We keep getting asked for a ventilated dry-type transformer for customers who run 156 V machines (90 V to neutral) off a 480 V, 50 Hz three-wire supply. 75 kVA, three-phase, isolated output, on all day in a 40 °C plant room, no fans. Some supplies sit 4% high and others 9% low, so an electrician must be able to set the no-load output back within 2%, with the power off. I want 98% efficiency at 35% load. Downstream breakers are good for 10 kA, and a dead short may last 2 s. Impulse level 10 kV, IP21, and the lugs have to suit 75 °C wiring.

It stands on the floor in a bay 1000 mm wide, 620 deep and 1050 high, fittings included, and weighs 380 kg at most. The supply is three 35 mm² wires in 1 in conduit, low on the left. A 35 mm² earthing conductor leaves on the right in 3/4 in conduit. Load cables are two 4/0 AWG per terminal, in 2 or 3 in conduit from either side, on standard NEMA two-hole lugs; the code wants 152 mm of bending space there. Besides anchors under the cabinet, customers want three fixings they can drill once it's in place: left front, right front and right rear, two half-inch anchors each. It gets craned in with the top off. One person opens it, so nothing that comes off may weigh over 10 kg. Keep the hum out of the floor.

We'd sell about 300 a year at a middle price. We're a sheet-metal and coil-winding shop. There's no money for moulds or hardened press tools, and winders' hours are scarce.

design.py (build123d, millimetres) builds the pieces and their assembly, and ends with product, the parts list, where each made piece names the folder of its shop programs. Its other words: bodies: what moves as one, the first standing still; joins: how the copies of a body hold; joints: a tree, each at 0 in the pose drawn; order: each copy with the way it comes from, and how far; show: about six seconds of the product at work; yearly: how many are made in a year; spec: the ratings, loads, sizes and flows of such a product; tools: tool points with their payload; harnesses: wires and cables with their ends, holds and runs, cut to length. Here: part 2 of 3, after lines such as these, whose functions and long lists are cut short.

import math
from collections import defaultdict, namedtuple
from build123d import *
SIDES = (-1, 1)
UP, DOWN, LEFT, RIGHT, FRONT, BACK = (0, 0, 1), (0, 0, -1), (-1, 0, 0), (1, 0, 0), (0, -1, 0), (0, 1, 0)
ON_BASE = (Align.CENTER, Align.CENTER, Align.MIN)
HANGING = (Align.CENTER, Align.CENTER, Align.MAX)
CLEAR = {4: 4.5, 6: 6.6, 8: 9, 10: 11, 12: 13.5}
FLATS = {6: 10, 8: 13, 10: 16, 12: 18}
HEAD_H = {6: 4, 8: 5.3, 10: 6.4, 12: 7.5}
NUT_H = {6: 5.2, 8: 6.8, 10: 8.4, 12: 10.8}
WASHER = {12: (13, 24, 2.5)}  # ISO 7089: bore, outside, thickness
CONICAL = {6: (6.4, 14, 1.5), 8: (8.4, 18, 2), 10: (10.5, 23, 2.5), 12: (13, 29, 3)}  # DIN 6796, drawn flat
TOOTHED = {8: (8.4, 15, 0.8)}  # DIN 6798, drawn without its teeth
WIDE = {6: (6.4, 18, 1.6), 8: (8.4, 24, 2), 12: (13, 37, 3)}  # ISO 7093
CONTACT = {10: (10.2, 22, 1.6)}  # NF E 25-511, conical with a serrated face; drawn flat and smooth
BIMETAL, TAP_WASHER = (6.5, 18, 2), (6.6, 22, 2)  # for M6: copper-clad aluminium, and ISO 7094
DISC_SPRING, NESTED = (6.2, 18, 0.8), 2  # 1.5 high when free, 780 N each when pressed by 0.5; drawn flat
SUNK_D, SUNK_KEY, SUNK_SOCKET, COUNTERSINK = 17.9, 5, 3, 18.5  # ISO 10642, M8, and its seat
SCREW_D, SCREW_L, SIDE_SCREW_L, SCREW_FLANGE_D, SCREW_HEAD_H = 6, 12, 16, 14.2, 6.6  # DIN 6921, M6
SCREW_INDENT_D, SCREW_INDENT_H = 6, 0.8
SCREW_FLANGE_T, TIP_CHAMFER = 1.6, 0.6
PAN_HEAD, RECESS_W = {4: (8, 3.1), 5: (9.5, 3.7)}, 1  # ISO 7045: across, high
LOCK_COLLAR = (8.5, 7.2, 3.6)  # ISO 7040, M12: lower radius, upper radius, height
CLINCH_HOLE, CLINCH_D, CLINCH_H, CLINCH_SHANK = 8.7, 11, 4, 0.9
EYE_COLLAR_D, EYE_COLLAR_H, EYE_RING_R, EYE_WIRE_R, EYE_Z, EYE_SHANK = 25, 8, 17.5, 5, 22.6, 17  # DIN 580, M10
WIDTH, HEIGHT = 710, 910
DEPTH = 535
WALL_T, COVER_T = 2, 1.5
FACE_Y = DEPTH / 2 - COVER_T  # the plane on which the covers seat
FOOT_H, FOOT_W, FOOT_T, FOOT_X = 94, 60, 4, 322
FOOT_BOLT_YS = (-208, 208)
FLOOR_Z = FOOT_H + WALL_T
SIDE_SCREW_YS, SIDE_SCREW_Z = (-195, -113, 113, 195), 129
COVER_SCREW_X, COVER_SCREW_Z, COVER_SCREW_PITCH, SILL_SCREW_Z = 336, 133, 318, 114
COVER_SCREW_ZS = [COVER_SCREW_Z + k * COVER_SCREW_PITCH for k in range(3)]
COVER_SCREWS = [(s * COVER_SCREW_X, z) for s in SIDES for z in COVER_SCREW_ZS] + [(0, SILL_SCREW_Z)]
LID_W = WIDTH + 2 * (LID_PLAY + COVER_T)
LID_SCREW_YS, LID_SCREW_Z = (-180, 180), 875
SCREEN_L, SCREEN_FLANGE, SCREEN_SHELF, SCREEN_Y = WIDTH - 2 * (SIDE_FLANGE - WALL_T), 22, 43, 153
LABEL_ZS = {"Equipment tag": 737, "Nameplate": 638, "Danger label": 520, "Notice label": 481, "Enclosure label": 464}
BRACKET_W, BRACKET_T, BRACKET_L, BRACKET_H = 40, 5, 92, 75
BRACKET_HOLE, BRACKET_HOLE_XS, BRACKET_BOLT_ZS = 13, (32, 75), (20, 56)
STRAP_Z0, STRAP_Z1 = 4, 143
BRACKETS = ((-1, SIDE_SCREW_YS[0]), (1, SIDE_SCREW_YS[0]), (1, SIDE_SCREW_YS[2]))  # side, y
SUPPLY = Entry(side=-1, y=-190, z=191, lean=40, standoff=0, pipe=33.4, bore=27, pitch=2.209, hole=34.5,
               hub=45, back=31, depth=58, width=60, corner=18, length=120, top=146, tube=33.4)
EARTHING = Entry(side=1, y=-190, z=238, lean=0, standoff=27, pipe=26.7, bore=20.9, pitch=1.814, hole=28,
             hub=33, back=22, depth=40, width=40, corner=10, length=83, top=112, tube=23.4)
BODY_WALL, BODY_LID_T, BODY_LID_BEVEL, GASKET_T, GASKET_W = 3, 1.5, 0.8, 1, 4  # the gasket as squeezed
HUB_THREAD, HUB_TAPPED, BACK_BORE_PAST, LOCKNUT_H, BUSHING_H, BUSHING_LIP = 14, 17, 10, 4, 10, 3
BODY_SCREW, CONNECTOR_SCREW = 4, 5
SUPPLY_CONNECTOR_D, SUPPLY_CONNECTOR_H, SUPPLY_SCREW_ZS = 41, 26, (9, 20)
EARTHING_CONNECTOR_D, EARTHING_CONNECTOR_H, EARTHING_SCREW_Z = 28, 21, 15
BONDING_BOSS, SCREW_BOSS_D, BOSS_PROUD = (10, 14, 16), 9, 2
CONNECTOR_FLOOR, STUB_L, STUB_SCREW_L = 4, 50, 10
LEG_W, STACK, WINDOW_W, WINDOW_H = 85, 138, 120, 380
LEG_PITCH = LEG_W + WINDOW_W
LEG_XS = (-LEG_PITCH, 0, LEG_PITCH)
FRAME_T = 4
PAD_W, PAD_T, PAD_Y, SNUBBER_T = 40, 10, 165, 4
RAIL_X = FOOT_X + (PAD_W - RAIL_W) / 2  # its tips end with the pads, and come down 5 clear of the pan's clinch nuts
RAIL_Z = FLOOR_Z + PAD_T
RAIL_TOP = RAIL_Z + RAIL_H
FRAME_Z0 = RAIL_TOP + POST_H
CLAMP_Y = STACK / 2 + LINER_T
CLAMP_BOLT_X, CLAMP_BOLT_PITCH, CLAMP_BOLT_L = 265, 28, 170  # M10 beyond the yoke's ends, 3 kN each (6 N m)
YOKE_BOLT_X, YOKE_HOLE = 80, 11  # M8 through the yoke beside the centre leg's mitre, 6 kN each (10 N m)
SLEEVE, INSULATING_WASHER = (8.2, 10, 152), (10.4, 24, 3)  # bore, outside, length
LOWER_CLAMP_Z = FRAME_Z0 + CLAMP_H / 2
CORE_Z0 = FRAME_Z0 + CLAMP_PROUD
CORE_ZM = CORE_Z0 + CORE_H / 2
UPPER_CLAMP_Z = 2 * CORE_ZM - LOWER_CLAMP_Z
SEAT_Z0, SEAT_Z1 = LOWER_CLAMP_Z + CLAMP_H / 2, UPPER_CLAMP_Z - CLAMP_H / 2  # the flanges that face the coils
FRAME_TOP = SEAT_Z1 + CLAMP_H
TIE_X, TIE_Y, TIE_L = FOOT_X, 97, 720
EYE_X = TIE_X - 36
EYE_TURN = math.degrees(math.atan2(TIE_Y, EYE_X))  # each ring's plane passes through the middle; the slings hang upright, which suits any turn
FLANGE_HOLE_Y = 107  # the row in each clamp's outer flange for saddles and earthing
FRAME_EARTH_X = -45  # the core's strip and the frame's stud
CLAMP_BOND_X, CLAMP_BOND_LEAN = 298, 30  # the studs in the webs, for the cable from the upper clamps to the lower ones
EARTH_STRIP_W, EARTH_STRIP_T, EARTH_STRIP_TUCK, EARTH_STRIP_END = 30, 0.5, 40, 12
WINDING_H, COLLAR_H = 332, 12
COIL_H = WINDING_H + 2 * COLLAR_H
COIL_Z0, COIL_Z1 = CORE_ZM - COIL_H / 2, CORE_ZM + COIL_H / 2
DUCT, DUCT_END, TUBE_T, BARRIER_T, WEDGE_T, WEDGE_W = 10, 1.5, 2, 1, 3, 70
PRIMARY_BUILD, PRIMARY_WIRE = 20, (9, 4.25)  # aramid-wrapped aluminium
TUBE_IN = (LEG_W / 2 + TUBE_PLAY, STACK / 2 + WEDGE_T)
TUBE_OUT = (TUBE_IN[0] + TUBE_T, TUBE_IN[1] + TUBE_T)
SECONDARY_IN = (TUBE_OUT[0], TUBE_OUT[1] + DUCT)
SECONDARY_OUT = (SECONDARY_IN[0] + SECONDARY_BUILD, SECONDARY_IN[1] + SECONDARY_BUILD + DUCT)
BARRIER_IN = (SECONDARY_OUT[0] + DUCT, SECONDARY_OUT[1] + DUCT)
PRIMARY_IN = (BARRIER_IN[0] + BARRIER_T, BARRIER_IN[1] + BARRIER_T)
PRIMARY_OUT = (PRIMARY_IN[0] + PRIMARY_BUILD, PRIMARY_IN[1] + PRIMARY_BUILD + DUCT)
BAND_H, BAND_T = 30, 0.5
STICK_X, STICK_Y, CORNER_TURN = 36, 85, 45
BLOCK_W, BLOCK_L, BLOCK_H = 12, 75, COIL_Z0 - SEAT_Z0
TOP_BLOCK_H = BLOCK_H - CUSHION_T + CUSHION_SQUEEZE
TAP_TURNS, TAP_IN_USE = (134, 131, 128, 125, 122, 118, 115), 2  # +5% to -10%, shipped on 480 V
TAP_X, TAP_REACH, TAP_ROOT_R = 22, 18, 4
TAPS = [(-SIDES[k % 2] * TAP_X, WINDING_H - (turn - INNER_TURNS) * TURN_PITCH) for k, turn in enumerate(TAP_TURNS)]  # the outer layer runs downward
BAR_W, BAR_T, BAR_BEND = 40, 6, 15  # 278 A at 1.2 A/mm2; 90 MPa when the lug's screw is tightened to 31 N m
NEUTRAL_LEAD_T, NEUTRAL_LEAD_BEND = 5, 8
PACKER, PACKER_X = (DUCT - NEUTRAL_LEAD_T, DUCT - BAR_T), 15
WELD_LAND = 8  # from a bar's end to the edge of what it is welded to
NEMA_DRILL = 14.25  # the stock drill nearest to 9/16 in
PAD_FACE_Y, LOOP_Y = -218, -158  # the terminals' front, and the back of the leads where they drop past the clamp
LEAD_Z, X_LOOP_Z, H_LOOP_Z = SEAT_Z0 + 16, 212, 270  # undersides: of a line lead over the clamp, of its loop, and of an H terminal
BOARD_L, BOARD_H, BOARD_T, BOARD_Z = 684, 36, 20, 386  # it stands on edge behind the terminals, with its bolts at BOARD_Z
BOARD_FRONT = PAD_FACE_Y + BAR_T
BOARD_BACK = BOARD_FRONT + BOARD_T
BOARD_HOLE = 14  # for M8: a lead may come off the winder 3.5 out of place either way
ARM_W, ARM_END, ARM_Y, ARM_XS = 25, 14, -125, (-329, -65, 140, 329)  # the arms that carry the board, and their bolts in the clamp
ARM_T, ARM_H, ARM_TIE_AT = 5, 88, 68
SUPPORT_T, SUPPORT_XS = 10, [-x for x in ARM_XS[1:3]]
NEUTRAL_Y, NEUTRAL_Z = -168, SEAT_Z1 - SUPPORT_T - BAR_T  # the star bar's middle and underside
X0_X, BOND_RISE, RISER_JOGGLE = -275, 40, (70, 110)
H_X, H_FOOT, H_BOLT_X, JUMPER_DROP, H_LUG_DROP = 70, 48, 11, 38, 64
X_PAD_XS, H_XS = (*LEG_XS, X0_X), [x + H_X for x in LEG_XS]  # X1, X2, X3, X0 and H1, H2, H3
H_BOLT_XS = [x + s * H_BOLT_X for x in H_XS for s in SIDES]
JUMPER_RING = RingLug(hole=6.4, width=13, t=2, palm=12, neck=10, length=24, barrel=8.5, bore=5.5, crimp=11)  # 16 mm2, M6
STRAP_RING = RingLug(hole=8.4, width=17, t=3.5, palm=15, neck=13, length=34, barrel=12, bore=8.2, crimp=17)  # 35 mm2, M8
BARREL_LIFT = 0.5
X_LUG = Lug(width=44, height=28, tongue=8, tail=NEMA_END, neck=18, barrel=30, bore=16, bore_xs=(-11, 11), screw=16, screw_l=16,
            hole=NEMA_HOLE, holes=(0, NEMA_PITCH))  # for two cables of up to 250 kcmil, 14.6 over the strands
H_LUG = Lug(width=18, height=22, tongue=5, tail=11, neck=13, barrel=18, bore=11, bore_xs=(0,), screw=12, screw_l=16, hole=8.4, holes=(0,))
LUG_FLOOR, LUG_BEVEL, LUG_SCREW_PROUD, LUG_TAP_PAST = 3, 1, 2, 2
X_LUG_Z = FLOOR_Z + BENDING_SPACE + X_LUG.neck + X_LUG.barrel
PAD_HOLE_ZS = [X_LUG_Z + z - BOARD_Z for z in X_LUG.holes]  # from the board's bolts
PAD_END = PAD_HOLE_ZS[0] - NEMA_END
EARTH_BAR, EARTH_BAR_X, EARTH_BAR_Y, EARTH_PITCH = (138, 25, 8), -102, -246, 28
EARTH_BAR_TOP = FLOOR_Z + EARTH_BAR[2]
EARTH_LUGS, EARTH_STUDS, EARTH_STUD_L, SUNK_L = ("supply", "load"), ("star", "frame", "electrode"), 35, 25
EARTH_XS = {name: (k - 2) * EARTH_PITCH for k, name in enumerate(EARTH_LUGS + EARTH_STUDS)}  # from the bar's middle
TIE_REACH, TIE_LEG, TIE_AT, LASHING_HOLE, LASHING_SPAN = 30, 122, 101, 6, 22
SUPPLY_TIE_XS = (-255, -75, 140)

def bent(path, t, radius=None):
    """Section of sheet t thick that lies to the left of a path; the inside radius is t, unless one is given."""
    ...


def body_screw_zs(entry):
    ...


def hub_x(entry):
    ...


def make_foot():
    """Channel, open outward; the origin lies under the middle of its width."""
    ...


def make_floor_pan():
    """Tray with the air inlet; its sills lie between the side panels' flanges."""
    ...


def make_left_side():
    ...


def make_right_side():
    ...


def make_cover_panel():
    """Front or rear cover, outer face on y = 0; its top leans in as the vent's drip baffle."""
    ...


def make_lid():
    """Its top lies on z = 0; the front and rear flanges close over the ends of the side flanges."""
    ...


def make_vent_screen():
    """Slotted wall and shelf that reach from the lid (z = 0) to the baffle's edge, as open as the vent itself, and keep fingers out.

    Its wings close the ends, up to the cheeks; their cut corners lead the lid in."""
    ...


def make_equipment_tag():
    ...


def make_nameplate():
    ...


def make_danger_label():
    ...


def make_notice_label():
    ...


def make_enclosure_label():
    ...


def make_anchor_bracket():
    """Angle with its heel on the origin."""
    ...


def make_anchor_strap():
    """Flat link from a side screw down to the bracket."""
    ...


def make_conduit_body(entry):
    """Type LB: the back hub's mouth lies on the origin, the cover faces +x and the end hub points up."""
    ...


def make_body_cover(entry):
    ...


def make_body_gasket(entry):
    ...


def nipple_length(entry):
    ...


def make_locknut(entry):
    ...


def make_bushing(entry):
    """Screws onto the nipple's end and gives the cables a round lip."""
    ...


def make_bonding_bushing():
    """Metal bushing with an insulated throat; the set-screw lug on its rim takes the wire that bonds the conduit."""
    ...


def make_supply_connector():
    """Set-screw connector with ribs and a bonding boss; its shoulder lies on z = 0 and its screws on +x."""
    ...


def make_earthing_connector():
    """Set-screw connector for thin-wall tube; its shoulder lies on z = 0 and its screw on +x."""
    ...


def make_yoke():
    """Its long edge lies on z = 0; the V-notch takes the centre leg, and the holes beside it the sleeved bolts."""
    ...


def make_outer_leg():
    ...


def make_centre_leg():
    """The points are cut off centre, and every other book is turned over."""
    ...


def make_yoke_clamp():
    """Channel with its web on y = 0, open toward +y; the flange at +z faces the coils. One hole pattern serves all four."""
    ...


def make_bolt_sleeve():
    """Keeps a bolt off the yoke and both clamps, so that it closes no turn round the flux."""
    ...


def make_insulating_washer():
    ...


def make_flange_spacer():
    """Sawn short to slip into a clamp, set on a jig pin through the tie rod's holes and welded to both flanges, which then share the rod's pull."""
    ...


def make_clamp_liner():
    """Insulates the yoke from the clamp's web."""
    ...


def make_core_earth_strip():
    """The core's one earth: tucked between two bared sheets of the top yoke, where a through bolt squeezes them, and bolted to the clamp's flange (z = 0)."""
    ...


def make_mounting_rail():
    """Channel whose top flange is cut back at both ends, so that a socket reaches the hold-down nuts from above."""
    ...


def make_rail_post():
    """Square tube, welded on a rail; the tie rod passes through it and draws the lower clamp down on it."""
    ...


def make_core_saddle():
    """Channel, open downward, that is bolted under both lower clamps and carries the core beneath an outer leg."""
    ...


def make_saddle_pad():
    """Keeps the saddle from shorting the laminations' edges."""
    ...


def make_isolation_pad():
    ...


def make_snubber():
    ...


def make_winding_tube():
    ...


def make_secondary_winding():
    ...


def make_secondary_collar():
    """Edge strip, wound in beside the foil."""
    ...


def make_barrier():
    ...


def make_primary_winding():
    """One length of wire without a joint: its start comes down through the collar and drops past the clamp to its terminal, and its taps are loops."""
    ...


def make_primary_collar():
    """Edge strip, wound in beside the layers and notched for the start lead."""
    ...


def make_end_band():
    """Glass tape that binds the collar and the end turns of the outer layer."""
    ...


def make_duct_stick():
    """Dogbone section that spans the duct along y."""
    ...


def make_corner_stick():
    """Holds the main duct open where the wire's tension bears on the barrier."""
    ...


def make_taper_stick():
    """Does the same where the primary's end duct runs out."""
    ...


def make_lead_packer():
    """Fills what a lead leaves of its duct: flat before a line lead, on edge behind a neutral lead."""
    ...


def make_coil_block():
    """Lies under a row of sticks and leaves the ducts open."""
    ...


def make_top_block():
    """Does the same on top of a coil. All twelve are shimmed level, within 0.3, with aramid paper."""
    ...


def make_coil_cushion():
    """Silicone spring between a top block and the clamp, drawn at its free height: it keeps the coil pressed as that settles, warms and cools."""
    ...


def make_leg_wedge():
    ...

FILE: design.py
# ================================================================ Leads and terminals

def make_line_lead():
    """Welded across the foil's finish; it drops out of the main duct, loops through the inlet air and rises to its bolt in the board (z = 0) as a NEMA two-hole pad."""
    inside, drop, high, low = -SECONDARY_OUT[1] - BAR_T, LOOP_Y - BAR_T, LEAD_Z + BAR_T - BOARD_Z, X_LOOP_Z + BAR_T - BOARD_Z
    path = [(inside, COIL_Z1 - COLLAR_H - WELD_LAND - BOARD_Z), (inside, high), (drop, high), (drop, low), (BOARD_FRONT, low), (BOARD_FRONT, BOARD_H / 2)]
    with BuildPart() as lead:
        extrude(Plane.YZ * bent(path, BAR_T, BAR_BEND), BAR_W / 2, both=True)
        with Locations(Plane.XZ.offset(-PAD_FACE_Y)):
            Hole(CLEAR[8] / 2, BAR_T)
        with Locations(*[Plane.XZ.offset(-PAD_FACE_Y) * Pos(0, z) for z in PAD_HOLE_ZS]):
            Hole(NEMA_DRILL / 2, BAR_T)
    return lead.part


def make_neutral_lead():
    """Welded across the foil's start; it rises out of the inner duct and laps under the neutral bar (z = 0)."""
    inside = NEUTRAL_LEAD_T - SECONDARY_IN[1]
    path = [(inside, COIL_Z0 + COLLAR_H + WELD_LAND - NEUTRAL_Z), (inside, 0), (NEUTRAL_Y - BAR_W / 2 + WELD_LAND, 0)]
    with BuildPart() as lead:
        extrude(Plane.YZ * bent(path, NEUTRAL_LEAD_T, NEUTRAL_LEAD_BEND), BAR_W / 2, both=True)
    return lead.part


def make_neutral_bar():
    """Star point, underside on z = 0; the three leads and the riser are welded to it wherever they meet it."""
    left, right = X0_X - BAR_W / 2 - WELD_LAND, LEG_PITCH + BAR_W / 2 + WELD_LAND
    with BuildPart() as bar:
        with Locations(((left + right) / 2, 0)):
            Box(right - left, BAR_W, BAR_T, align=ON_BASE)
        with Locations(*[(x, 0) for x in SUPPORT_XS]):
            Hole(CLEAR[8] / 2)
    return bar.part


def make_neutral_riser():
    """Brings the star point down past its bolt in the board (z = 0) to the NEMA two-hole pad X0; its top stands back, out of the cover's way."""
    top_y, (low, high) = NEUTRAL_Y - BAR_W / 2 - BAR_T, RISER_JOGGLE
    path = [(top_y, NEUTRAL_Z + BAR_T + WELD_LAND - BOARD_Z), (top_y, high), (PAD_FACE_Y, low), (PAD_FACE_Y, PAD_END)]
    with BuildPart() as riser:
        extrude(Plane.YZ * bent(path, BAR_T, BAR_BEND), BAR_W / 2, both=True)
        with Locations(Plane.XZ, Plane.XZ * Pos(0, BOND_RISE)):
            Hole(CLEAR[8] / 2)
        with Locations(*[Plane.XZ * Pos(0, z) for z in PAD_HOLE_ZS]):
            Hole(NEMA_DRILL / 2)
    return riser.part


def make_primary_terminal():
    """Hangs from two bolts in the board (z = 0), with an M6 hole for the jumper and an M8 hole for the supply lug; the winding's start is welded on its foot."""
    low = H_LOOP_Z - BOARD_Z
    with BuildPart() as terminal:
        extrude(Plane.YZ * bent([(PAD_FACE_Y, BOARD_H / 2), (PAD_FACE_Y, low), (PAD_FACE_Y + H_FOOT, low)], BAR_T, BAR_BEND), BAR_W / 2, both=True)
        with Locations(*[Plane.XZ * Pos(s * H_BOLT_X, 0) for s in SIDES], Plane.XZ * Pos(0, -JUMPER_DROP)):
            Hole(CLEAR[6] / 2, -PAD_FACE_Y)
        with Locations(Plane.XZ * Pos(0, -H_LUG_DROP)):
            Hole(CLEAR[8] / 2, -PAD_FACE_Y)
    return terminal.part


def make_earth_bar():
    """Three studs press it on the bare floor."""
    with BuildPart() as bar:
        Box(*EARTH_BAR, align=HANGING)
        with Locations(*[(EARTH_XS[name], 0) for name in EARTH_STUDS]):
            Hole(CLEAR[8] / 2)
        with Locations(*[Plane((EARTH_XS[name], 0, -EARTH_BAR[2]), z_dir=DOWN) for name in EARTH_LUGS]):
            CounterSinkHole(CLEAR[8] / 2, COUNTERSINK / 2, counter_sink_angle=90)
    return bar.part


def make_terminal_board():
    """Stands on edge against four arms and carries all seven terminals on its front (y = 0)."""
    with BuildPart() as board:
        with BuildSketch(Plane.XZ):
            Rectangle(BOARD_L, BOARD_H)
        extrude(amount=-BOARD_T)
        with Locations(*[Plane.XZ * Pos(x, 0) for x in (*ARM_XS, *H_BOLT_XS)]):
            Hole(CLEAR[8] / 2)
        with Locations(*[Plane.XZ * Pos(x, 0) for x in X_PAD_XS]):
            Hole(BOARD_HOLE / 2)
    return board.part


def make_support_arm():
    """Angle from the lower clamp's flange (z = 0) to the back of the terminal board; an ETFE cable tie passes through the two holes at its top."""
    with BuildPart() as arm:
        extrude(Plane.YZ * bent([(BOARD_BACK, ARM_H), (BOARD_BACK, 0), (ARM_Y + ARM_END, 0)], ARM_T), ARM_W / 2, both=True)
        with Locations((0, ARM_Y, ARM_T)):
            Hole(CLEAR[8] / 2, ARM_T)
        with Locations(Plane.XZ.offset(-BOARD_BACK)):
            with Locations((0, BOARD_Z - SEAT_Z0)):
                Hole(CLEAR[8] / 2, ARM_T)
            with Locations((0, ARM_TIE_AT)), GridLocations(0, LASHING_SPAN, 1, 2):
                Hole(LASHING_HOLE / 2, ARM_T)
    return arm.part


def make_neutral_support():
    """Insulating link from the upper clamp's flange (z = 0) to the neutral bar."""
    with BuildPart() as support:
        with Locations((0, (NEUTRAL_Y + ARM_Y) / 2)):
            Box(ARM_W, ARM_Y - NEUTRAL_Y + 2 * ARM_END, SUPPORT_T, align=HANGING)
        with Locations((0, NEUTRAL_Y), (0, ARM_Y)):
            Hole(CLEAR[8] / 2)
    return support.part


def make_tie_bracket():
    """Bent strap with its bolt on the origin; an ETFE cable tie passes through the two holes in its leg."""
    with BuildPart() as bracket:
        extrude(Plane.YZ * bent([(ARM_END, 0), (-TIE_REACH, 0), (-TIE_REACH, -TIE_LEG)], FRAME_T), ARM_W / 2, both=True)
        Hole(CLEAR[8] / 2)
        with Locations(*[Plane.XZ * Pos(0, s * LASHING_SPAN / 2 - TIE_AT) for s in SIDES]):
            Hole(LASHING_HOLE / 2)
    return bracket.part


# ================================================================ Standard parts

def make_lug(lug):
    """Set-screw cable lug: its seat lies on z = 0, its first hole on the origin, and the cables enter from -y."""
    with BuildPart() as part:
        with Locations((0, -lug.neck)):
            Box(lug.width, lug.neck + lug.holes[-1] + lug.tail, lug.tongue, align=(Align.CENTER, Align.MIN, Align.MIN))
            Box(lug.width, lug.barrel, lug.height, align=(Align.CENTER, Align.MAX, Align.MIN))
        chamfer(part.edges().filter_by(Axis.X).group_by(Axis.Z)[-1], LUG_BEVEL)
        with Locations(*[(0, y) for y in lug.holes]):
            Hole(lug.hole / 2)
        with Locations(*[Plane.XZ.offset(lug.neck) * Pos(x, lug_bore_z(lug)) for x in lug.bore_xs]):
            Cylinder(lug.bore / 2, lug.barrel, align=ON_BASE, mode=Mode.SUBTRACT)
        with Locations(*[(x, lug_screw_y(lug), lug.height) for x in lug.bore_xs]):
            Hole(lug.screw / 2, lug.height - lug_bore_z(lug) + LUG_TAP_PAST)
    return part.part


def lug_bore_z(lug):
    return lug.bore / 2 + LUG_FLOOR


def lug_screw_y(lug):
    return -lug.neck - lug.barrel / 2


def make_ring_lug(size):
    """Its palm lies on z = 0 and its barrel points along +x."""
    with BuildPart() as lug:
        with BuildSketch():
            Circle(size.width / 2)
            Polygon((0, -size.width / 2), (size.palm, -size.barrel / 2), (size.palm, size.barrel / 2), (0, size.width / 2), align=None)
        extrude(amount=size.t)
        Hole(size.hole / 2)
        with Locations(Plane(barrel_mouth(size), z_dir=RIGHT)):
            Cylinder(size.barrel / 2, size.length - size.neck, align=HANGING)
            Hole(size.bore / 2, size.crimp)
    return lug.part


def barrel_mouth(size):
    return size.length, 0, size.barrel / 2 + BARREL_LIFT


def make_ring(bore, outside, height):
    with BuildPart() as ring:
        Cylinder(outside / 2, height, align=ON_BASE)
        Hole(bore / 2)
    return ring.part


def hexagon(flats, height):
    """Its corners are chamfered."""
    corner = flats / math.sqrt(3)
    with BuildPart() as part:
        Cylinder(corner + 0.2, height, align=ON_BASE)
        chamfer(part.edges().filter_by(GeomType.CIRCLE), min(corner - flats / 2, height / 4))
        with BuildSketch():
            RegularPolygon(corner, 6)
        extrude(amount=height, mode=Mode.INTERSECT)
    return part.part


def make_rod(d, length):
    with BuildPart() as rod:
        Cylinder(d / 2, length, align=HANGING)
        chamfer(rod.edges().sort_by(Axis.Z)[0], TIP_CHAMFER)
    return rod.part


def make_bolt(d, length):
    with BuildPart() as bolt:
        add(hexagon(FLATS[d], HEAD_H[d]))
        add(make_rod(d, length))
    return bolt.part


def make_nut(d):
    with BuildPart() as nut:
        add(hexagon(FLATS[d], NUT_H[d]))
        Hole(d / 2)
    return nut.part


def make_lock_nut():
    """ISO 7040, M12."""
    with BuildPart() as nut:
        add(hexagon(FLATS[12], NUT_H[12]))
        with Locations((0, 0, NUT_H[12])):
            Cone(*LOCK_COLLAR, align=ON_BASE)
        Hole(6)
    return nut.part


def make_flange_screw(length=SCREW_L):
    """DIN 6921, M6; its serrated flange cuts through the paint and earths the panel."""
    with BuildPart() as screw:
        Cylinder(SCREW_FLANGE_D / 2, SCREW_FLANGE_T, align=ON_BASE)
        chamfer(screw.edges().sort_by(Axis.Z)[-1], TIP_CHAMFER)
        add(hexagon(FLATS[SCREW_D], SCREW_HEAD_H))
        with Locations((0, 0, SCREW_HEAD_H)):
            Hole(SCREW_INDENT_D / 2, SCREW_INDENT_H)
        add(make_rod(SCREW_D, length))
    return screw.part


def make_pan_screw(d, length):
    """ISO 7045."""
    across, high = PAN_HEAD[d]
    with BuildPart() as screw:
        Cylinder(across / 2, high, align=ON_BASE)
        fillet(screw.edges().sort_by(Axis.Z)[-1], 0.55 * high)
        with Locations((0, 0, high)):
            Box(d, RECESS_W, high, mode=Mode.SUBTRACT)
            Box(RECESS_W, d, high, mode=Mode.SUBTRACT)
        add(make_rod(d, length))
    return screw.part


def make_sunk_screw(d=8):
    """ISO 10642."""
    with BuildPart() as screw:
        Cone(d / 2, SUNK_D / 2, (SUNK_D - d) / 2, align=HANGING)
        add(make_rod(d, SUNK_L))
        with BuildSketch():
            RegularPolygon(SUNK_KEY / 2, 6, major_radius=False)
        extrude(amount=-SUNK_SOCKET, mode=Mode.SUBTRACT)
    return screw.part


def make_set_screw(d, length):
    """ISO 4026."""
    with BuildPart() as screw:
        add(make_rod(d, length))
        with BuildSketch():
            RegularPolygon(d / 4, 6, major_radius=False)
        extrude(amount=-0.4 * d, mode=Mode.SUBTRACT)
    return screw.part


def make_clinch_nut():
    with BuildPart() as nut:
        Cylinder(CLINCH_D / 2, CLINCH_H, align=ON_BASE)
        Cylinder(CLINCH_HOLE / 2, CLINCH_SHANK, align=HANGING)
        Hole(SCREW_D / 2)
    return nut.part


def make_lifting_eye():
    """DIN 580, M10, 230 kg each."""
    with BuildPart() as eye:
        Cylinder(EYE_COLLAR_D / 2, EYE_COLLAR_H, align=ON_BASE)
        with Locations(Plane.XZ * Pos(0, EYE_Z)):
            Torus(EYE_RING_R, EYE_WIRE_R)
        add(make_rod(10, EYE_SHANK))
    return eye.part


# ================================================================ Places of the copies

PLACES = defaultdict(list)
Bolting = namedtuple("Bolting", "bolts spreaders washers nuts way length")


def place(piece, *spots):
    """Adds a copy of the piece at each spot and gives their names."""
    first = len(PLACES[piece]) + 1
    PLACES[piece] += spots
    return [f"{piece}-{first + k}" for k in range(len(spots))]


def copies(piece, shape):
    return [spot * shape for spot in PLACES[piece]]


def plane_of(copy):
    piece, _, number = copy.rpartition("-")
    return Plane(PLACES[piece][int(number) - 1])


def facing(point, way):
    """A place whose z axis points along way."""
    return Plane(point, x_dir=BACK if way[0] else RIGHT, z_dir=way).location


def handed(side):
    """Turns a right-hand piece round for the left side."""
    return Rot(0, 0, 0 if side > 0 else 180)


def scaled(way, length):
    return [length * v for v in way]


def bolted(d, length, way, seats, washer="Conical washer", spread=False):
    """Bolt, washer and nut at each (point under the head, grip); way points from the nut to the head.

    A conical washer keeps the joint tight through hum and heat, a toothed one earths it, and a contact washer does both.
    A wide one spreads the load on aluminium and laminate."""
    sizes = {"Conical washer": CONICAL, "Lock washer": TOOTHED, "Contact washer": CONTACT}[washer]
    heads = [facing(point, way) for point, _ in seats]
    backs, spreaders = [head * Pos(0, 0, -grip) * Rot(180, 0, 0) for head, (_, grip) in zip(heads, seats)], []
    if spread:
        spreaders, backs = place(f"Wide washer M{d}", *backs), [back * Pos(0, 0, WIDE[d][2]) for back in backs]
    return Bolting(place(f"Bolt M{d}x{length}", *heads), spreaders, place(f"{washer} M{d}", *backs),
                   place(f"Nut M{d}", *[back * Pos(0, 0, sizes[d][2]) for back in backs]), way, length)


def earth_stud(point, t, out, way=UP):
    """M8 stud that points along way, locked to bare metal t thick by toothed washers and a nut of its own; a second nut presses the ring lug on."""
    top = Plane(point, x_dir=out, z_dir=way).location
    back, seat = top * Pos(0, 0, -t) * Rot(180, 0, 0), top * Pos(0, 0, TOOTHED[8][2] + NUT_H[8])
    return {"head washer": place("Lock washer M8", back),
            "stud": place("Earth stud", back * Pos(0, 0, TOOTHED[8][2])),
            "toothed washer": place("Lock washer M8", top),
            "fixing nut": place("Nut M8", top * Pos(0, 0, TOOTHED[8][2])),
            "lug": place("Strap lug", seat),
            "washer": place("Conical washer M8", seat * Pos(0, 0, STRAP_RING.t)),
            "nut": place("Nut M8", seat * Pos(0, 0, STRAP_RING.t + CONICAL[8][2]))}


def lugs(kind, lug, spots):
    """Lugs with their set screws down on the strands."""
    screws = [spot * Pos(x, lug_screw_y(lug), lug.height + LUG_SCREW_PROUD) for spot in spots for x in lug.bore_xs]
    return place(f"{kind} lug", *spots), place(f"{kind} lug screw", *screws)


# ---- Cabinet
CORNERS = [(sx, sy) for sy in SIDES for sx in SIDES]
feet = place("Foot", *[Pos(s * FOOT_X, 0, 0) * handed(s) for s in SIDES])
[pan] = place("Floor pan", Pos(0, 0, FOOT_H))
foot_bolts = bolted(8, 20, UP, [((s * FOOT_X, y, FLOOR_Z), WALL_T + FOOT_T) for s in SIDES for y in FOOT_BOLT_YS], washer="Lock washer")
[lid] = place("Lid", Pos(0, 0, HEIGHT))
screens = place("Vent screen", *[Pos(0, s * SCREEN_Y, HEIGHT - COVER_T) * handed(-s) for s in SIDES])
walls, covers, wall_screws, cover_screws, lid_screws, pan_nuts, sill_nuts, lid_nuts, flange_nuts = ({} for _ in range(9))
for s in SIDES:
    [walls[s]] = place("Right side" if s > 0 else "Left side", Pos(s * WIDTH / 2, 0, FOOT_H) * handed(s))
    [covers[s]] = place("Cover panel", Pos(0, s * DEPTH / 2, FOOT_H) * handed(-s))
    cover_screws[s] = place("Cover screw", *[facing((x, s * DEPTH / 2, z), (0, s, 0)) for x, z in COVER_SCREWS])
    lid_screws[s] = place("Lid screw", *[facing((s * LID_W / 2, y, LID_SCREW_Z), (s, 0, 0)) for y in LID_SCREW_YS])
    wall_screws[s] = place("Side screw", *[facing((s * (WIDTH / 2 + BRACKET_T * ((s, y) in BRACKETS)), y, SIDE_SCREW_Z), (s, 0, 0)) for y in SIDE_SCREW_YS])
    pan_nuts[s] = place("Clinch nut", *[facing((s * (WIDTH / 2 - 2 * WALL_T), y, SIDE_SCREW_Z), (-s, 0, 0)) for y in SIDE_SCREW_YS])
    sill_nuts[s] = place("Clinch nut", facing((0, s * (FACE_Y - WALL_T), SILL_SCREW_Z), (0, -s, 0)))
    lid_nuts[s] = place("Clinch nut", *[facing((s * (WIDTH / 2 - WALL_T), y, LID_SCREW_Z), (-s, 0, 0)) for y in LID_SCREW_YS])
for sx, sy in CORNERS:
    flange_nuts[sx, sy] = place("Clinch nut", *[facing((sx * COVER_SCREW_X, sy * (FACE_Y - WALL_T), z), (0, -sy, 0)) for z in COVER_SCREW_ZS])
labels = [name for piece, z in LABEL_ZS.items() for name in place(piece, facing((0, -DEPTH / 2, z), FRONT))]

# ---- Site fittings
straps = place("Anchor strap", *[Pos(s * WIDTH / 2, y, STRAP_Z0) * handed(s) for s, y in BRACKETS])
brackets = place("Anchor bracket", *[Pos(s * (WIDTH / 2 + BRACKET_T), y, 0) * handed(s) for s, y in BRACKETS])
bracket_bolts = [bolted(8, 20, (s, 0, 0), [((s * (WIDTH / 2 + 2 * BRACKET_T), y, z), 2 * BRACKET_T) for z in BRACKET_BOLT_ZS], washer="Lock washer")
                 for s, y in BRACKETS]


def body_place(entry):
    return Pos(entry.side * (WIDTH / 2 + entry.standoff), entry.y, entry.z) * Rot(-entry.lean, 0, 0) * handed(entry.side)


def hub_place(entry):
    """The mouth of the end hub."""
    return body_place(entry) * Pos(hub_x(entry), 0, entry.top)


def place_entry(kind, entry):
    face = body_place(entry) * Pos(entry.back + entry.depth, 0, 0)
    inward = facing((entry.side * (WIDTH / 2 - WALL_T), entry.y, entry.z), (-entry.side, 0, 0))
    return {"body": place(f"{kind} conduit body", body_place(entry)),
            "gasket": place(f"{kind} body gasket", face),
            "cover": place(f"{kind} body cover", face * Pos(GASKET_T, 0, 0)),
            "screws": place("Body cover screw", *[face * facing((GASKET_T + BODY_LID_T, 0, z), RIGHT) for z in body_screw_zs(entry)]),
            "nipple": place(f"{kind} nipple", body_place(entry) * facing((HUB_THREAD, 0, 0), LEFT)),
            "locknut": place(f"{kind} locknut", inward),
            "bushing": place(f"{kind} bushing", inward * Pos(0, 0, LOCKNUT_H)),
            "connector": place(f"{kind} connector", hub_place(entry))}


supply_entry, earthing_entry = place_entry("Supply", SUPPLY), place_entry("Earthing", EARTHING)
outer_locknut = place("Earthing locknut", facing((WIDTH / 2, EARTHING.y, EARTHING.z), RIGHT))
stub = place("Conduit stub", hub_place(SUPPLY) * Pos(0, 0, CONNECTOR_FLOOR))
stub_screws = place("Supply connector screw", *[hub_place(SUPPLY) * facing((SUPPLY.tube / 2 + STUB_SCREW_L, 0, z), RIGHT) for z in SUPPLY_SCREW_ZS])
tube_screw = place("Earthing connector screw", hub_place(EARTHING) * facing((EARTHING_CONNECTOR_D / 2 + BOSS_PROUD, 0, EARTHING_SCREW_Z), RIGHT))

# ---- Core and frame: the upper half is the lower one turned over
OVER = Pos(0, 0, 2 * CORE_ZM) * Rot(0, 180, 0)
lower_yoke, upper_yoke = place("Yoke", Pos(0, 0, CORE_Z0), OVER * Pos(0, 0, CORE_Z0))
left_leg, right_leg = place("Outer leg", OVER * Pos(LEG_PITCH, 0, CORE_ZM), Pos(LEG_PITCH, 0, CORE_ZM))
legs = [left_leg, *place("Centre leg", Pos(0, 0, CORE_ZM)), right_leg]
clamp_spots = [half * handed(s) * Pos(0, CLAMP_Y, LOWER_CLAMP_Z) for half in (Pos(), OVER) for s in SIDES]
clamps, liners = place("Yoke clamp", *clamp_spots), place("Clamp liner", *clamp_spots)  # lower front, lower rear, upper front, upper rear
YOKE_GRIP = 2 * (CLAMP_Y + FRAME_T + INSULATING_WASHER[2])


def past_yoke(z):
    """The four bolts beyond a yoke's ends; contact washers under head and nut, on bare spots, bond its two clamps to each other."""
    y, t = CLAMP_Y + FRAME_T, CONTACT[10][2]
    spots = [(sx * CLAMP_BOLT_X, z + sz * CLAMP_BOLT_PITCH / 2) for sx, sz in CORNERS]
    return {"head washers": place("Contact washer M10", *[facing((x, y, at), BACK) for x, at in spots]),
            "bolts": bolted(10, CLAMP_BOLT_L, BACK, [((x, y + t, at), 2 * y + t) for x, at in spots], washer="Contact washer")}


def through_yoke(z):
    """The two insulated bolts of a yoke; their heads lie at the back."""
    def on_bolts(piece, y, way):
        return place(piece, *[facing((s * YOKE_BOLT_X, y, z), way) for s in SIDES])

    return {"sleeves": on_bolts("Bolt sleeve", -SLEEVE[2] / 2, BACK),
            "insulators": {s: on_bolts("Insulating washer", s * (CLAMP_Y + FRAME_T), (0, s, 0)) for s in SIDES},
            "head washers": on_bolts("Wide washer M8", YOKE_GRIP / 2, BACK),
            "bolts": bolted(8, CLAMP_BOLT_L, BACK, [((s * YOKE_BOLT_X, YOKE_GRIP / 2 + WIDE[8][2], z), YOKE_GRIP + WIDE[8][2]) for s in SIDES], spread=True)}


lower_clamp_bolts, upper_clamp_bolts = past_yoke(LOWER_CLAMP_Z), past_yoke(UPPER_CLAMP_Z)
lower_yoke_bolts, upper_yoke_bolts = through_yoke(LOWER_CLAMP_Z), through_yoke(UPPER_CLAMP_Z)
rails = place("Mounting rail", *[Pos(s * RAIL_X, 0, RAIL_Z) * handed(s) for s in SIDES])


def on_tie_rods(piece, z, way=UP, further=0):
    return place(piece, *[facing((sx * TIE_X, sy * TIE_Y, z), way) * Pos(0, 0, further) for sx, sy in CORNERS])


def tie_nuts(z, way):
    return on_tie_rods("Conical washer M10", z, way), on_tie_rods("Nut M10", z, way, CONICAL[10][2])


# Two nuts lock each rod to the rail, its post and the lower clamp; the third draws the upper clamp down until the cushions are 8 high (1.8 kN).
tie_rods = on_tie_rods("Tie rod", (RAIL_TOP - FRAME_T + FRAME_TOP + TIE_L) / 2)
posts = on_tie_rods("Rail post", RAIL_TOP)
spacers = on_tie_rods("Flange spacer", FRAME_Z0 + FRAME_T) + on_tie_rods("Flange spacer", FRAME_TOP - FRAME_T, DOWN)
rail_nuts, seat_nuts, pressure_nuts = tie_nuts(RAIL_TOP - FRAME_T, DOWN), tie_nuts(SEAT_Z0, UP), tie_nuts(FRAME_TOP, UP)
saddle_spots = [Pos(s * LEG_PITCH, 0, FRAME_Z0) for s in SIDES]
saddles, saddle_pads = place("Core saddle", *saddle_spots), place("Saddle pad", *saddle_spots)
saddle_bolts = bolted(10, 25, UP, [((sx * LEG_PITCH, sy * FLANGE_HOLE_Y, FRAME_Z0 + FRAME_T), 2 * FRAME_T) for sx, sy in CORNERS])
eyes = place("Lifting eye", *[Pos(sx * EYE_X, sy * TIE_Y, FRAME_TOP) * Rot(0, 0, sx * sy * EYE_TURN) for sx, sy in CORNERS])
eye_seats = [facing((sx * EYE_X, sy * TIE_Y, FRAME_TOP - FRAME_T), DOWN) for sx, sy in CORNERS]
eye_washers, eye_nuts = place("Conical washer M10", *eye_seats), place("Nut M10", *[seat * Pos(0, 0, CONICAL[10][2]) for seat in eye_seats])
[earth_strip] = place("Core earth strip", Pos(FRAME_EARTH_X, 0, FRAME_TOP))
strip_bolt = bolted(8, 20, UP, [((FRAME_EARTH_X, FLANGE_HOLE_Y, FRAME_TOP + EARTH_STRIP_T), FRAME_T + EARTH_STRIP_T)], washer="Lock washer")

# The hold-down nuts bear on rubber and are left snug, so they are of the self-locking kind.
pad_spots = [Pos(sx * FOOT_X, sy * PAD_Y, 0) for sx, sy in CORNERS]
pads = place("Isolation pad", *[spot * Pos(0, 0, FLOOR_Z) for spot in pad_spots])
pad_bolts = place("Bolt M12x45", *[spot * facing((0, 0, FOOT_H - FOOT_T), DOWN) for spot in pad_spots])
snubbers = place("Snubber", *[spot * Pos(0, 0, RAIL_Z + FRAME_T) for spot in pad_spots])
pad_washers = place("Wide washer M12", *[spot * Pos(0, 0, RAIL_Z + FRAME_T + SNUBBER_T) for spot in pad_spots])
pad_nuts = place("Lock nut M12", *[spot * Pos(0, 0, RAIL_Z + FRAME_T + SNUBBER_T + WIDE[12][2]) for spot in pad_spots])


# ---- Coils
def end_sticks(y, lead):
    """Three sticks in the duct at each end of a coil; a lead takes the place of the front middle one."""
    return [Pos(k * STICK_X, s * y) for s in SIDES for k in (-1, 0, 1) if not (lead and s < 0 and k == 0)]


def at_corners(foot):
    """A stick at each corner of a coil; two of them are turned end for end."""
    return [foot * handed(s) * over for s in SIDES for over in (Pos(), Pos(0, 0, COIL_H) * Rot(0, 180, 0))]


def place_coil(x):
    foot = Pos(x, 0, COIL_Z0)
    winding, head = foot * Pos(0, 0, COLLAR_H), foot * Pos(0, 0, COLLAR_H + WINDING_H)
    side_sticks = [Pos(sx * (BARRIER_IN[0] - DUCT / 2), k * STICK_Y) * Rot(0, 0, 90) for sx in SIDES for k in (-1, 0, 1)]
    ducts = (end_sticks(TUBE_OUT[1] + DUCT / 2, True), end_sticks((SECONDARY_IN[1] + SECONDARY_OUT[1]) / 2, False),
             end_sticks(BARRIER_IN[1] - DUCT / 2, True) + side_sticks, end_sticks((PRIMARY_IN[1] + PRIMARY_OUT[1]) / 2, False))
    blocks = [Pos(x + sx * STICK_X, sy * (TUBE_IN[1] + BLOCK_L / 2)) for sx, sy in CORNERS]
    return {"tube": place("Winding tube", foot),
            "sticks": [place("Duct stick", *[foot * spot for spot in duct]) for duct in ducts],
            "corner sticks": place("Corner stick", *at_corners(foot)),
            "taper sticks": place("Taper stick", *at_corners(foot)),
            "secondary": place("Secondary winding", winding),
            "secondary collars": place("Secondary collar", foot, head),
            "neutral lead": place("Neutral lead", Pos(x, 0, NEUTRAL_Z)),
            "line lead": place("Line lead", Pos(x, 0, BOARD_Z)),
            "neutral packers": place("Lead packer", *[winding * Pos(s * PACKER_X, -TUBE_OUT[1] - PACKER[0] / 2) * Rot(0, 0, 90) for s in SIDES]),
            "line packers": place("Lead packer", *[winding * Pos(s * PACKER_X, PACKER[1] / 2 - BARRIER_IN[1]) for s in SIDES]),
            "barrier": place("Barrier", foot),
            "primary": place("Primary winding", winding),
            "primary collars": place("Primary collar", foot, head),
            "bands": place("End band", foot, foot * Pos(0, 0, COIL_H - BAND_H)),
            "terminal": place("Primary terminal", Pos(x + H_X, 0, BOARD_Z)),
            "wedges": place("Leg wedge", *[foot * Pos(0, s * (STACK + WEDGE_T) / 2) for s in SIDES]),
            "lower blocks": place("Coil block", *[spot * Pos(0, 0, SEAT_Z0) for spot in blocks]),
            "upper blocks": place("Top block", *[spot * Pos(0, 0, COIL_Z1) for spot in blocks]),
            "cushions": place("Coil cushion", *[spot * Pos(0, 0, COIL_Z1 + TOP_BLOCK_H) for spot in blocks])}


coils = [place_coil(x) for x in LEG_XS]

# ---- Terminals and earthing
[board] = place("Terminal board", Pos(0, BOARD_FRONT, BOARD_Z))
arms = place("Support arm", *[Pos(x, 0, SEAT_Z0) for x in ARM_XS])
arm_bolts = bolted(8, 20, UP, [((x, ARM_Y, SEAT_Z0 + ARM_T), ARM_T + FRAME_T) for x in ARM_XS])
board_washers = place("Wide washer M8", *[facing((x, BOARD_FRONT, BOARD_Z), FRONT) for x in ARM_XS])
board_bolts = bolted(8, 40, FRONT, [((x, BOARD_FRONT - WIDE[8][2], BOARD_Z), WIDE[8][2] + BOARD_T + ARM_T) for x in ARM_XS])
x_fixings, h_fixings = (bolted(d, 40, FRONT, [((x, PAD_FACE_Y, BOARD_Z), BAR_T + BOARD_T) for x in xs], spread=True) for d, xs in ((8, X_PAD_XS), (6, H_BOLT_XS)))
supply_brackets = place("Tie bracket", *[Pos(x, ARM_Y, FRAME_Z0 + 2 * FRAME_T) for x in SUPPLY_TIE_XS])
supply_bracket_bolts = bolted(8, 20, DOWN, [((x, ARM_Y, FRAME_Z0), 2 * FRAME_T) for x in SUPPLY_TIE_XS])

[neutral_bar] = place("Neutral bar", Pos(0, NEUTRAL_Y, NEUTRAL_Z))
[riser] = place("Neutral riser", Pos(X0_X, 0, BOARD_Z))
supports = place("Neutral support", *[Pos(x, 0, SEAT_Z1) for x in SUPPORT_XS])
support_bolts = bolted(8, 25, DOWN, [((x, ARM_Y, SEAT_Z1 - SUPPORT_T), SUPPORT_T + FRAME_T) for x in SUPPORT_XS])
neutral_fixings = bolted(8, 30, DOWN, [((x, NEUTRAL_Y, NEUTRAL_Z), BAR_T + SUPPORT_T) for x in SUPPORT_XS], spread=True)

H_LUG_Z, JUMPER_Z = BOARD_Z - H_LUG_DROP, BOARD_Z - JUMPER_DROP
x_lugs, x_lug_screws = lugs("Large", X_LUG, [facing((x, PAD_FACE_Y, X_LUG_Z), FRONT) for x in X_PAD_XS])
x_lug_washers = place("Washer M12", *[facing((x, PAD_FACE_Y - X_LUG.tongue, X_LUG_Z + dz), FRONT) for x in X_PAD_XS for dz in X_LUG.holes])
x_lug_bolts = bolted(12, 40, FRONT, [((x, PAD_FACE_Y - X_LUG.tongue - WASHER[12][2], X_LUG_Z + dz), WASHER[12][2] + X_LUG.tongue + BAR_T)
                                     for x in X_PAD_XS for dz in X_LUG.holes], spread=True)
h_lugs, h_lug_screws = lugs("Small", H_LUG, [facing((x, PAD_FACE_Y, H_LUG_Z), FRONT) for x in H_XS])

h_lug_bolts = bolted(8, 25, FRONT, [((x, PAD_FACE_Y - H_LUG.tongue, H_LUG_Z), H_LUG.tongue + BAR_T) for x in H_XS], spread=True)
[earth_bar] = place("Earth bar", Pos(EARTH_BAR_X, EARTH_BAR_Y, EARTH_BAR_TOP))
EARTH_SEATS = {name: Vector(EARTH_BAR_X + x, EARTH_BAR_Y, EARTH_BAR_TOP) for name, x in EARTH_XS.items()}
earth_lug_spots = [Pos(EARTH_SEATS[name]) * Rot(0, 0, 180) for name in EARTH_LUGS]
earth_lugs, earth_lug_screws = lugs("Small", H_LUG, earth_lug_spots)
sunk_screws, earth_lug_washers, earth_lug_nuts = (
    place(piece, *[spot * seat for spot in earth_lug_spots])
    for piece, seat in (("Countersunk screw", facing((0, 0, (COUNTERSINK - SUNK_D) / 2 - EARTH_BAR[2]), DOWN)),
                        ("Conical washer M8", Pos(0, 0, H_LUG.tongue)), ("Nut M8", Pos(0, 0, H_LUG.tongue + CONICAL[8][2]))))
[bond_ring] = place("Strap lug", Plane((X0_X, PAD_FACE_Y, BOARD_Z + BOND_RISE), x_dir=(-0.8, 0, -0.6), z_dir=FRONT).location)
bond_bolt = bolted(8, 25, FRONT, [((X0_X, PAD_FACE_Y - STRAP_RING.t, BOARD_Z + BOND_RISE), STRAP_RING.t + BAR_T)], spread=True)

# A tap is scraped and greased; the bimetal washer lies with its aluminium face on the loop and its copper face on the lug.
# Its bolt takes 2 N m only: the nested disc springs then hold 1.6 kN, or 12 MPa on wire that yields at 28, and follow it over 0.5.
JUMPER_SEATS = [(x, PAD_FACE_Y, JUMPER_Z) for x in H_XS]
TAP_SEATS = [(x + TAPS[TAP_IN_USE][0], -PRIMARY_OUT[1] - TAP_REACH, COIL_Z0 + COLLAR_H + TAPS[TAP_IN_USE][1] + PRIMARY_WIRE[0] / 2 + BIMETAL[2]) for x in LEG_XS]
TAP_BEARINGS = (-35, -145, -145)
jumper_rings = place("Ring lug", *[Plane(seat, x_dir=UP, z_dir=FRONT).location for seat in JUMPER_SEATS])
jumper_bolts = bolted(6, 20, FRONT, [((x, y - JUMPER_RING.t, z), JUMPER_RING.t + BAR_T) for x, y, z in JUMPER_SEATS], spread=True)
bimetal_washers = place("Bimetal washer", *[facing(seat, DOWN) for seat in TAP_SEATS])
tap_rings = place("Ring lug", *[Pos(seat) * Rot(0, 0, out) for seat, out in zip(TAP_SEATS, TAP_BEARINGS)])
tap_bolts = place("Bolt M6x25", *[Pos(seat) * Pos(0, 0, JUMPER_RING.t) for seat in TAP_SEATS])


def under_taps(piece, further):
    return place(piece, *[facing(seat, DOWN) * Pos(0, 0, BIMETAL[2] + PRIMARY_WIRE[0] + further) for seat in TAP_SEATS])


tap_washers = under_taps("Tap washer", 0)
tap_springs = [under_taps("Disc spring washer", TAP_WASHER[2] + k * DISC_SPRING[2]) for k in range(NESTED)]
tap_nuts = under_taps("Nut M6", TAP_WASHER[2] + NESTED * DISC_SPRING[2])

frame_earth = earth_stud((FRAME_EARTH_X, -FLANGE_HOLE_Y, FRAME_Z0 + FRAME_T), FRAME_T, FRONT)
bar_studs = {name: earth_stud(EARTH_SEATS[name], EARTH_BAR_TOP - FOOT_H, BACK) for name in EARTH_STUDS}
lower_bond, upper_bond = (earth_stud((CLAMP_BOND_X, s * CLAMP_Y, z), FRAME_T, Vector(0, 0, -s).rotate(Axis.Y, -s * CLAMP_BOND_LEAN), (0, -s, 0))
                          for s, z in zip(SIDES, (LOWER_CLAMP_Z, UPPER_CLAMP_Z)))

if __name__ == "__main__":
    assembly = Compound(children=[
        *copies("Foot", make_foot()),  # Foot
        *copies("Floor pan", make_floor_pan()),  # Floor pan
        *copies("Left side", make_left_side()),  # Left side
        *copies("Right side", make_right_side()),  # Right side
        *copies("Cover panel", make_cover_panel()),  # Cover panel
        *copies("Lid", make_lid()),  # Lid
        *copies("Vent screen", make_vent_screen()),  # Vent screen
        *copies("Equipment tag", make_equipment_tag()),  # Equipment tag
        *copies("Nameplate", make_nameplate()),  # Nameplate
        *copies("Danger label", make_danger_label()),  # Danger label
        *copies("Notice label", make_notice_label()),  # Notice label
        *copies("Enclosure label", make_enclosure_label()),  # Enclosure label
        *copies("Anchor strap", make_anchor_strap()),  # Anchor strap
        *copies("Anchor bracket", make_anchor_bracket()),  # Anchor bracket
        *copies("Yoke", make_yoke()),  # Yoke
        *copies("Outer leg", make_outer_leg()),  # Outer leg
        *copies("Centre leg", make_centre_leg()),  # Centre leg
        *copies("Yoke clamp", make_yoke_clamp()),  # Yoke clamp
        *copies("Bolt sleeve", make_bolt_sleeve()),  # Bolt sleeve
        *copies("Insulating washer", make_insulating_washer()),  # Insulating washer
        *copies("Flange spacer", make_flange_spacer()),  # Flange spacer
        *copies("Clamp liner", make_clamp_liner()),  # Clamp liner
        *copies("Core earth strip", make_core_earth_strip()),  # Core earth strip
        *copies("Mounting rail", make_mounting_rail()),  # Mounting rail
        *copies("Rail post", make_rail_post()),  # Rail post
        *copies("Core saddle", make_core_saddle()),  # Core saddle
        *copies("Saddle pad", make_saddle_pad()),  # Saddle pad
        *copies("Isolation pad", make_isolation_pad()),  # Isolation pad
        *copies("Snubber", make_snubber()),  # Snubber
        *copies("Winding tube", make_winding_tube()),  # Winding tube
        *copies("Secondary winding", make_secondary_winding()),  # Secondary winding
        *copies("Secondary collar", make_secondary_collar()),  # Secondary collar
        *copies("Barrier", make_barrier()),  # Barrier
        *copies("Primary winding", make_primary_winding()),  # Primary winding
        *copies("Primary collar", make_primary_collar()),  # Primary collar
        *copies("End band", make_end_band()),  # End band
        *copies("Duct stick", make_duct_stick()),  # Duct stick
        *copies("Corner stick", make_corner_stick()),  # Corner stick
        *copies("Taper stick", make_taper_stick()),  # Taper stick
        *copies("Coil block", make_coil_block()),  # Coil block
        *copies("Top block", make_top_block()),  # Top block
        *copies("Coil cushion", make_coil_cushion()),  # Coil cushion
        *copies("Leg wedge", make_leg_wedge()),  # Leg wedge
        *copies("Lead packer", make_lead_packer()),  # Lead packer
        *copies("Line lead", make_line_lead()),  # Line lead
        *copies("Neutral lead", make_neutral_lead()),  # Neutral lead
        *copies("Neutral bar", make_neutral_bar()),  # Neutral bar
        *copies("Neutral riser", make_neutral_riser()),  # Neutral riser
        *copies("Primary terminal", make_primary_terminal()),  # Primary terminal
        *copies("Earth bar", make_earth_bar()),  # Earth bar
        *copies("Terminal board", make_terminal_board()),  # Terminal board
        *copies("Neutral support", make_neutral_support()),  # Neutral support
        *copies("Support arm", make_support_arm()),  # Support arm
        *copies("Tie bracket", make_tie_bracket()),  # Tie bracket
        *copies("Supply conduit body", make_conduit_body(SUPPLY)),  # Supply conduit body
        *copies("Supply body gasket", make_body_gasket(SUPPLY)),  # Supply body gasket
        *copies("Supply body cover", make_body_cover(SUPPLY)),  # Supply body cover
        *copies("Supply nipple", make_ring(SUPPLY.bore, SUPPLY.pipe, nipple_length(SUPPLY))),  # Supply nipple
        *copies("Supply locknut", make_locknut(SUPPLY)),  # Supply locknut
        *copies("Supply bushing", make_bonding_bushing()),  # Supply bushing
        *copies("Supply connector", make_supply_connector()),  # Supply connector
        *copies("Earthing conduit body", make_conduit_body(EARTHING)),  # Earthing conduit body
        *copies("Earthing body gasket", make_body_gasket(EARTHING)),  # Earthing body gasket
        *copies("Earthing body cover", make_body_cover(EARTHING)),  # Earthing body cover
        *copies("Earthing nipple", make_ring(EARTHING.bore, EARTHING.pipe, nipple_length(EARTHING))),  # Earthing nipple
        *copies("Earthing locknut", make_locknut(EARTHING)),  # Earthing locknut
        *copies("Earthing bushing", make_bushing(EARTHING)),  # Earthing bushing
        *copies("Earthing connector", make_earthing_connector()),  # Earthing connector
        *copies("Conduit stub", make_ring(SUPPLY.bore, SUPPLY.tube, STUB_L)),  # Conduit stub
        *copies("Body cover screw", make_pan_screw(BODY_SCREW, 10)),  # Body cover screw
        *copies("Supply connector screw", make_pan_screw(CONNECTOR_SCREW, STUB_SCREW_L)),  # Supply connector screw
        *copies("Earthing connector screw", make_pan_screw(CONNECTOR_SCREW, 6)),  # Earthing connector screw
        *copies("Large lug", make_lug(X_LUG)),  # Large lug
        *copies("Large lug screw", make_set_screw(X_LUG.screw, X_LUG.screw_l)),  # Large lug screw
        *copies("Small lug", make_lug(H_LUG)),  # Small lug
        *copies("Small lug screw", make_set_screw(H_LUG.screw, H_LUG.screw_l)),  # Small lug screw
        *copies("Ring lug", make_ring_lug(JUMPER_RING)),  # Ring lug
        *copies("Strap lug", make_ring_lug(STRAP_RING)),  # Strap lug
        *copies("Lifting eye", make_lifting_eye()),  # Lifting eye
        *copies("Tie rod", make_rod(10, TIE_L)),  # Tie rod
        *copies("Cover screw", make_flange_screw()),  # Cover screw
        *copies("Lid screw", make_flange_screw()),  # Lid screw
        *copies("Side screw", make_flange_screw(SIDE_SCREW_L)),  # Side screw
        *copies("Clinch nut", make_clinch_nut()),  # Clinch nut
        *copies("Earth stud", make_bolt(8, EARTH_STUD_L)),  # Earth stud
        *copies("Countersunk screw", make_sunk_screw()),  # Countersunk screw
        *copies("Bolt M6x20", make_bolt(6, 20)),  # Bolt M6x20
        *copies("Bolt M6x25", make_bolt(6, 25)),  # Bolt M6x25
        *copies("Bolt M6x40", make_bolt(6, 40)),  # Bolt M6x40
        *copies("Bolt M8x20", make_bolt(8, 20)),  # Bolt M8x20
        *copies("Bolt M8x25", make_bolt(8, 25)),  # Bolt M8x25
        *copies("Bolt M8x30", make_bolt(8, 30)),  # Bolt M8x30
        *copies("Bolt M8x40", make_bolt(8, 40)),  # Bolt M8x40
        *copies("Bolt M8x170", make_bolt(8, CLAMP_BOLT_L)),  # Bolt M8x170
        *copies("Bolt M10x25", make_bolt(10, 25)),  # Bolt M10x25
        *copies("Bolt M10x170", make_bolt(10, CLAMP_BOLT_L)),  # Bolt M10x170
        *copies("Bolt M12x40", make_bolt(12, 40)),  # Bolt M12x40
        *copies("Bolt M12x45", make_bolt(12, 45)),  # Bolt M12x45
        *copies("Nut M6", make_nut(6)),  # Nut M6
        *copies("Nut M8", make_nut(8)),  # Nut M8
        *copies("Nut M10", make_nut(10)),  # Nut M10
        *copies("Nut M12", make_nut(12)),  # Nut M12
        *copies("Lock nut M12", make_lock_nut()),  # Lock nut M12
        *copies("Washer M12", make_ring(*WASHER[12])),  # Washer M12
        *copies("Conical washer M6", make_ring(*CONICAL[6])),  # Conical washer M6
        *copies("Conical washer M8", make_ring(*CONICAL[8])),  # Conical washer M8
        *copies("Conical washer M10", make_ring(*CONICAL[10])),  # Conical washer M10
        *copies("Conical washer M12", make_ring(*CONICAL[12])),  # Conical washer M12
        *copies("Contact washer M10", make_ring(*CONTACT[10])),  # Contact washer M10
        *copies("Lock washer M8", make_ring(*TOOTHED[8])),  # Lock washer M8
        *copies("Wide washer M6", make_ring(*WIDE[6])),  # Wide washer M6
        *copies("Wide washer M8", make_ring(*WIDE[8])),  # Wide washer M8
        *copies("Wide washer M12", make_ring(*WIDE[12])),  # Wide washer M12
        *copies("Bimetal washer", make_ring(*BIMETAL)),  # Bimetal washer
        *copies("Tap washer", make_ring(*TAP_WASHER)),  # Tap washer
        *copies("Disc spring washer", make_ring(*DISC_SPRING)),  # Disc spring washer
    ])


# ================================================================ Pieces, joins and order of assembly

GREY, FRAME_BLACK, VARNISHED_STEEL = "#8b9294 paint", "#26262a paint", "#5c5a58 plastic"
VARNISH, PAPER, LAMINATE = "#6b3a1e plastic", "#d9b96a plastic", "#b5392a plastic"


def made(material, finish, *names):
    return {name: {"folder": name.lower().replace(" ", "_"), "material": material, "finish": finish} for name in names}
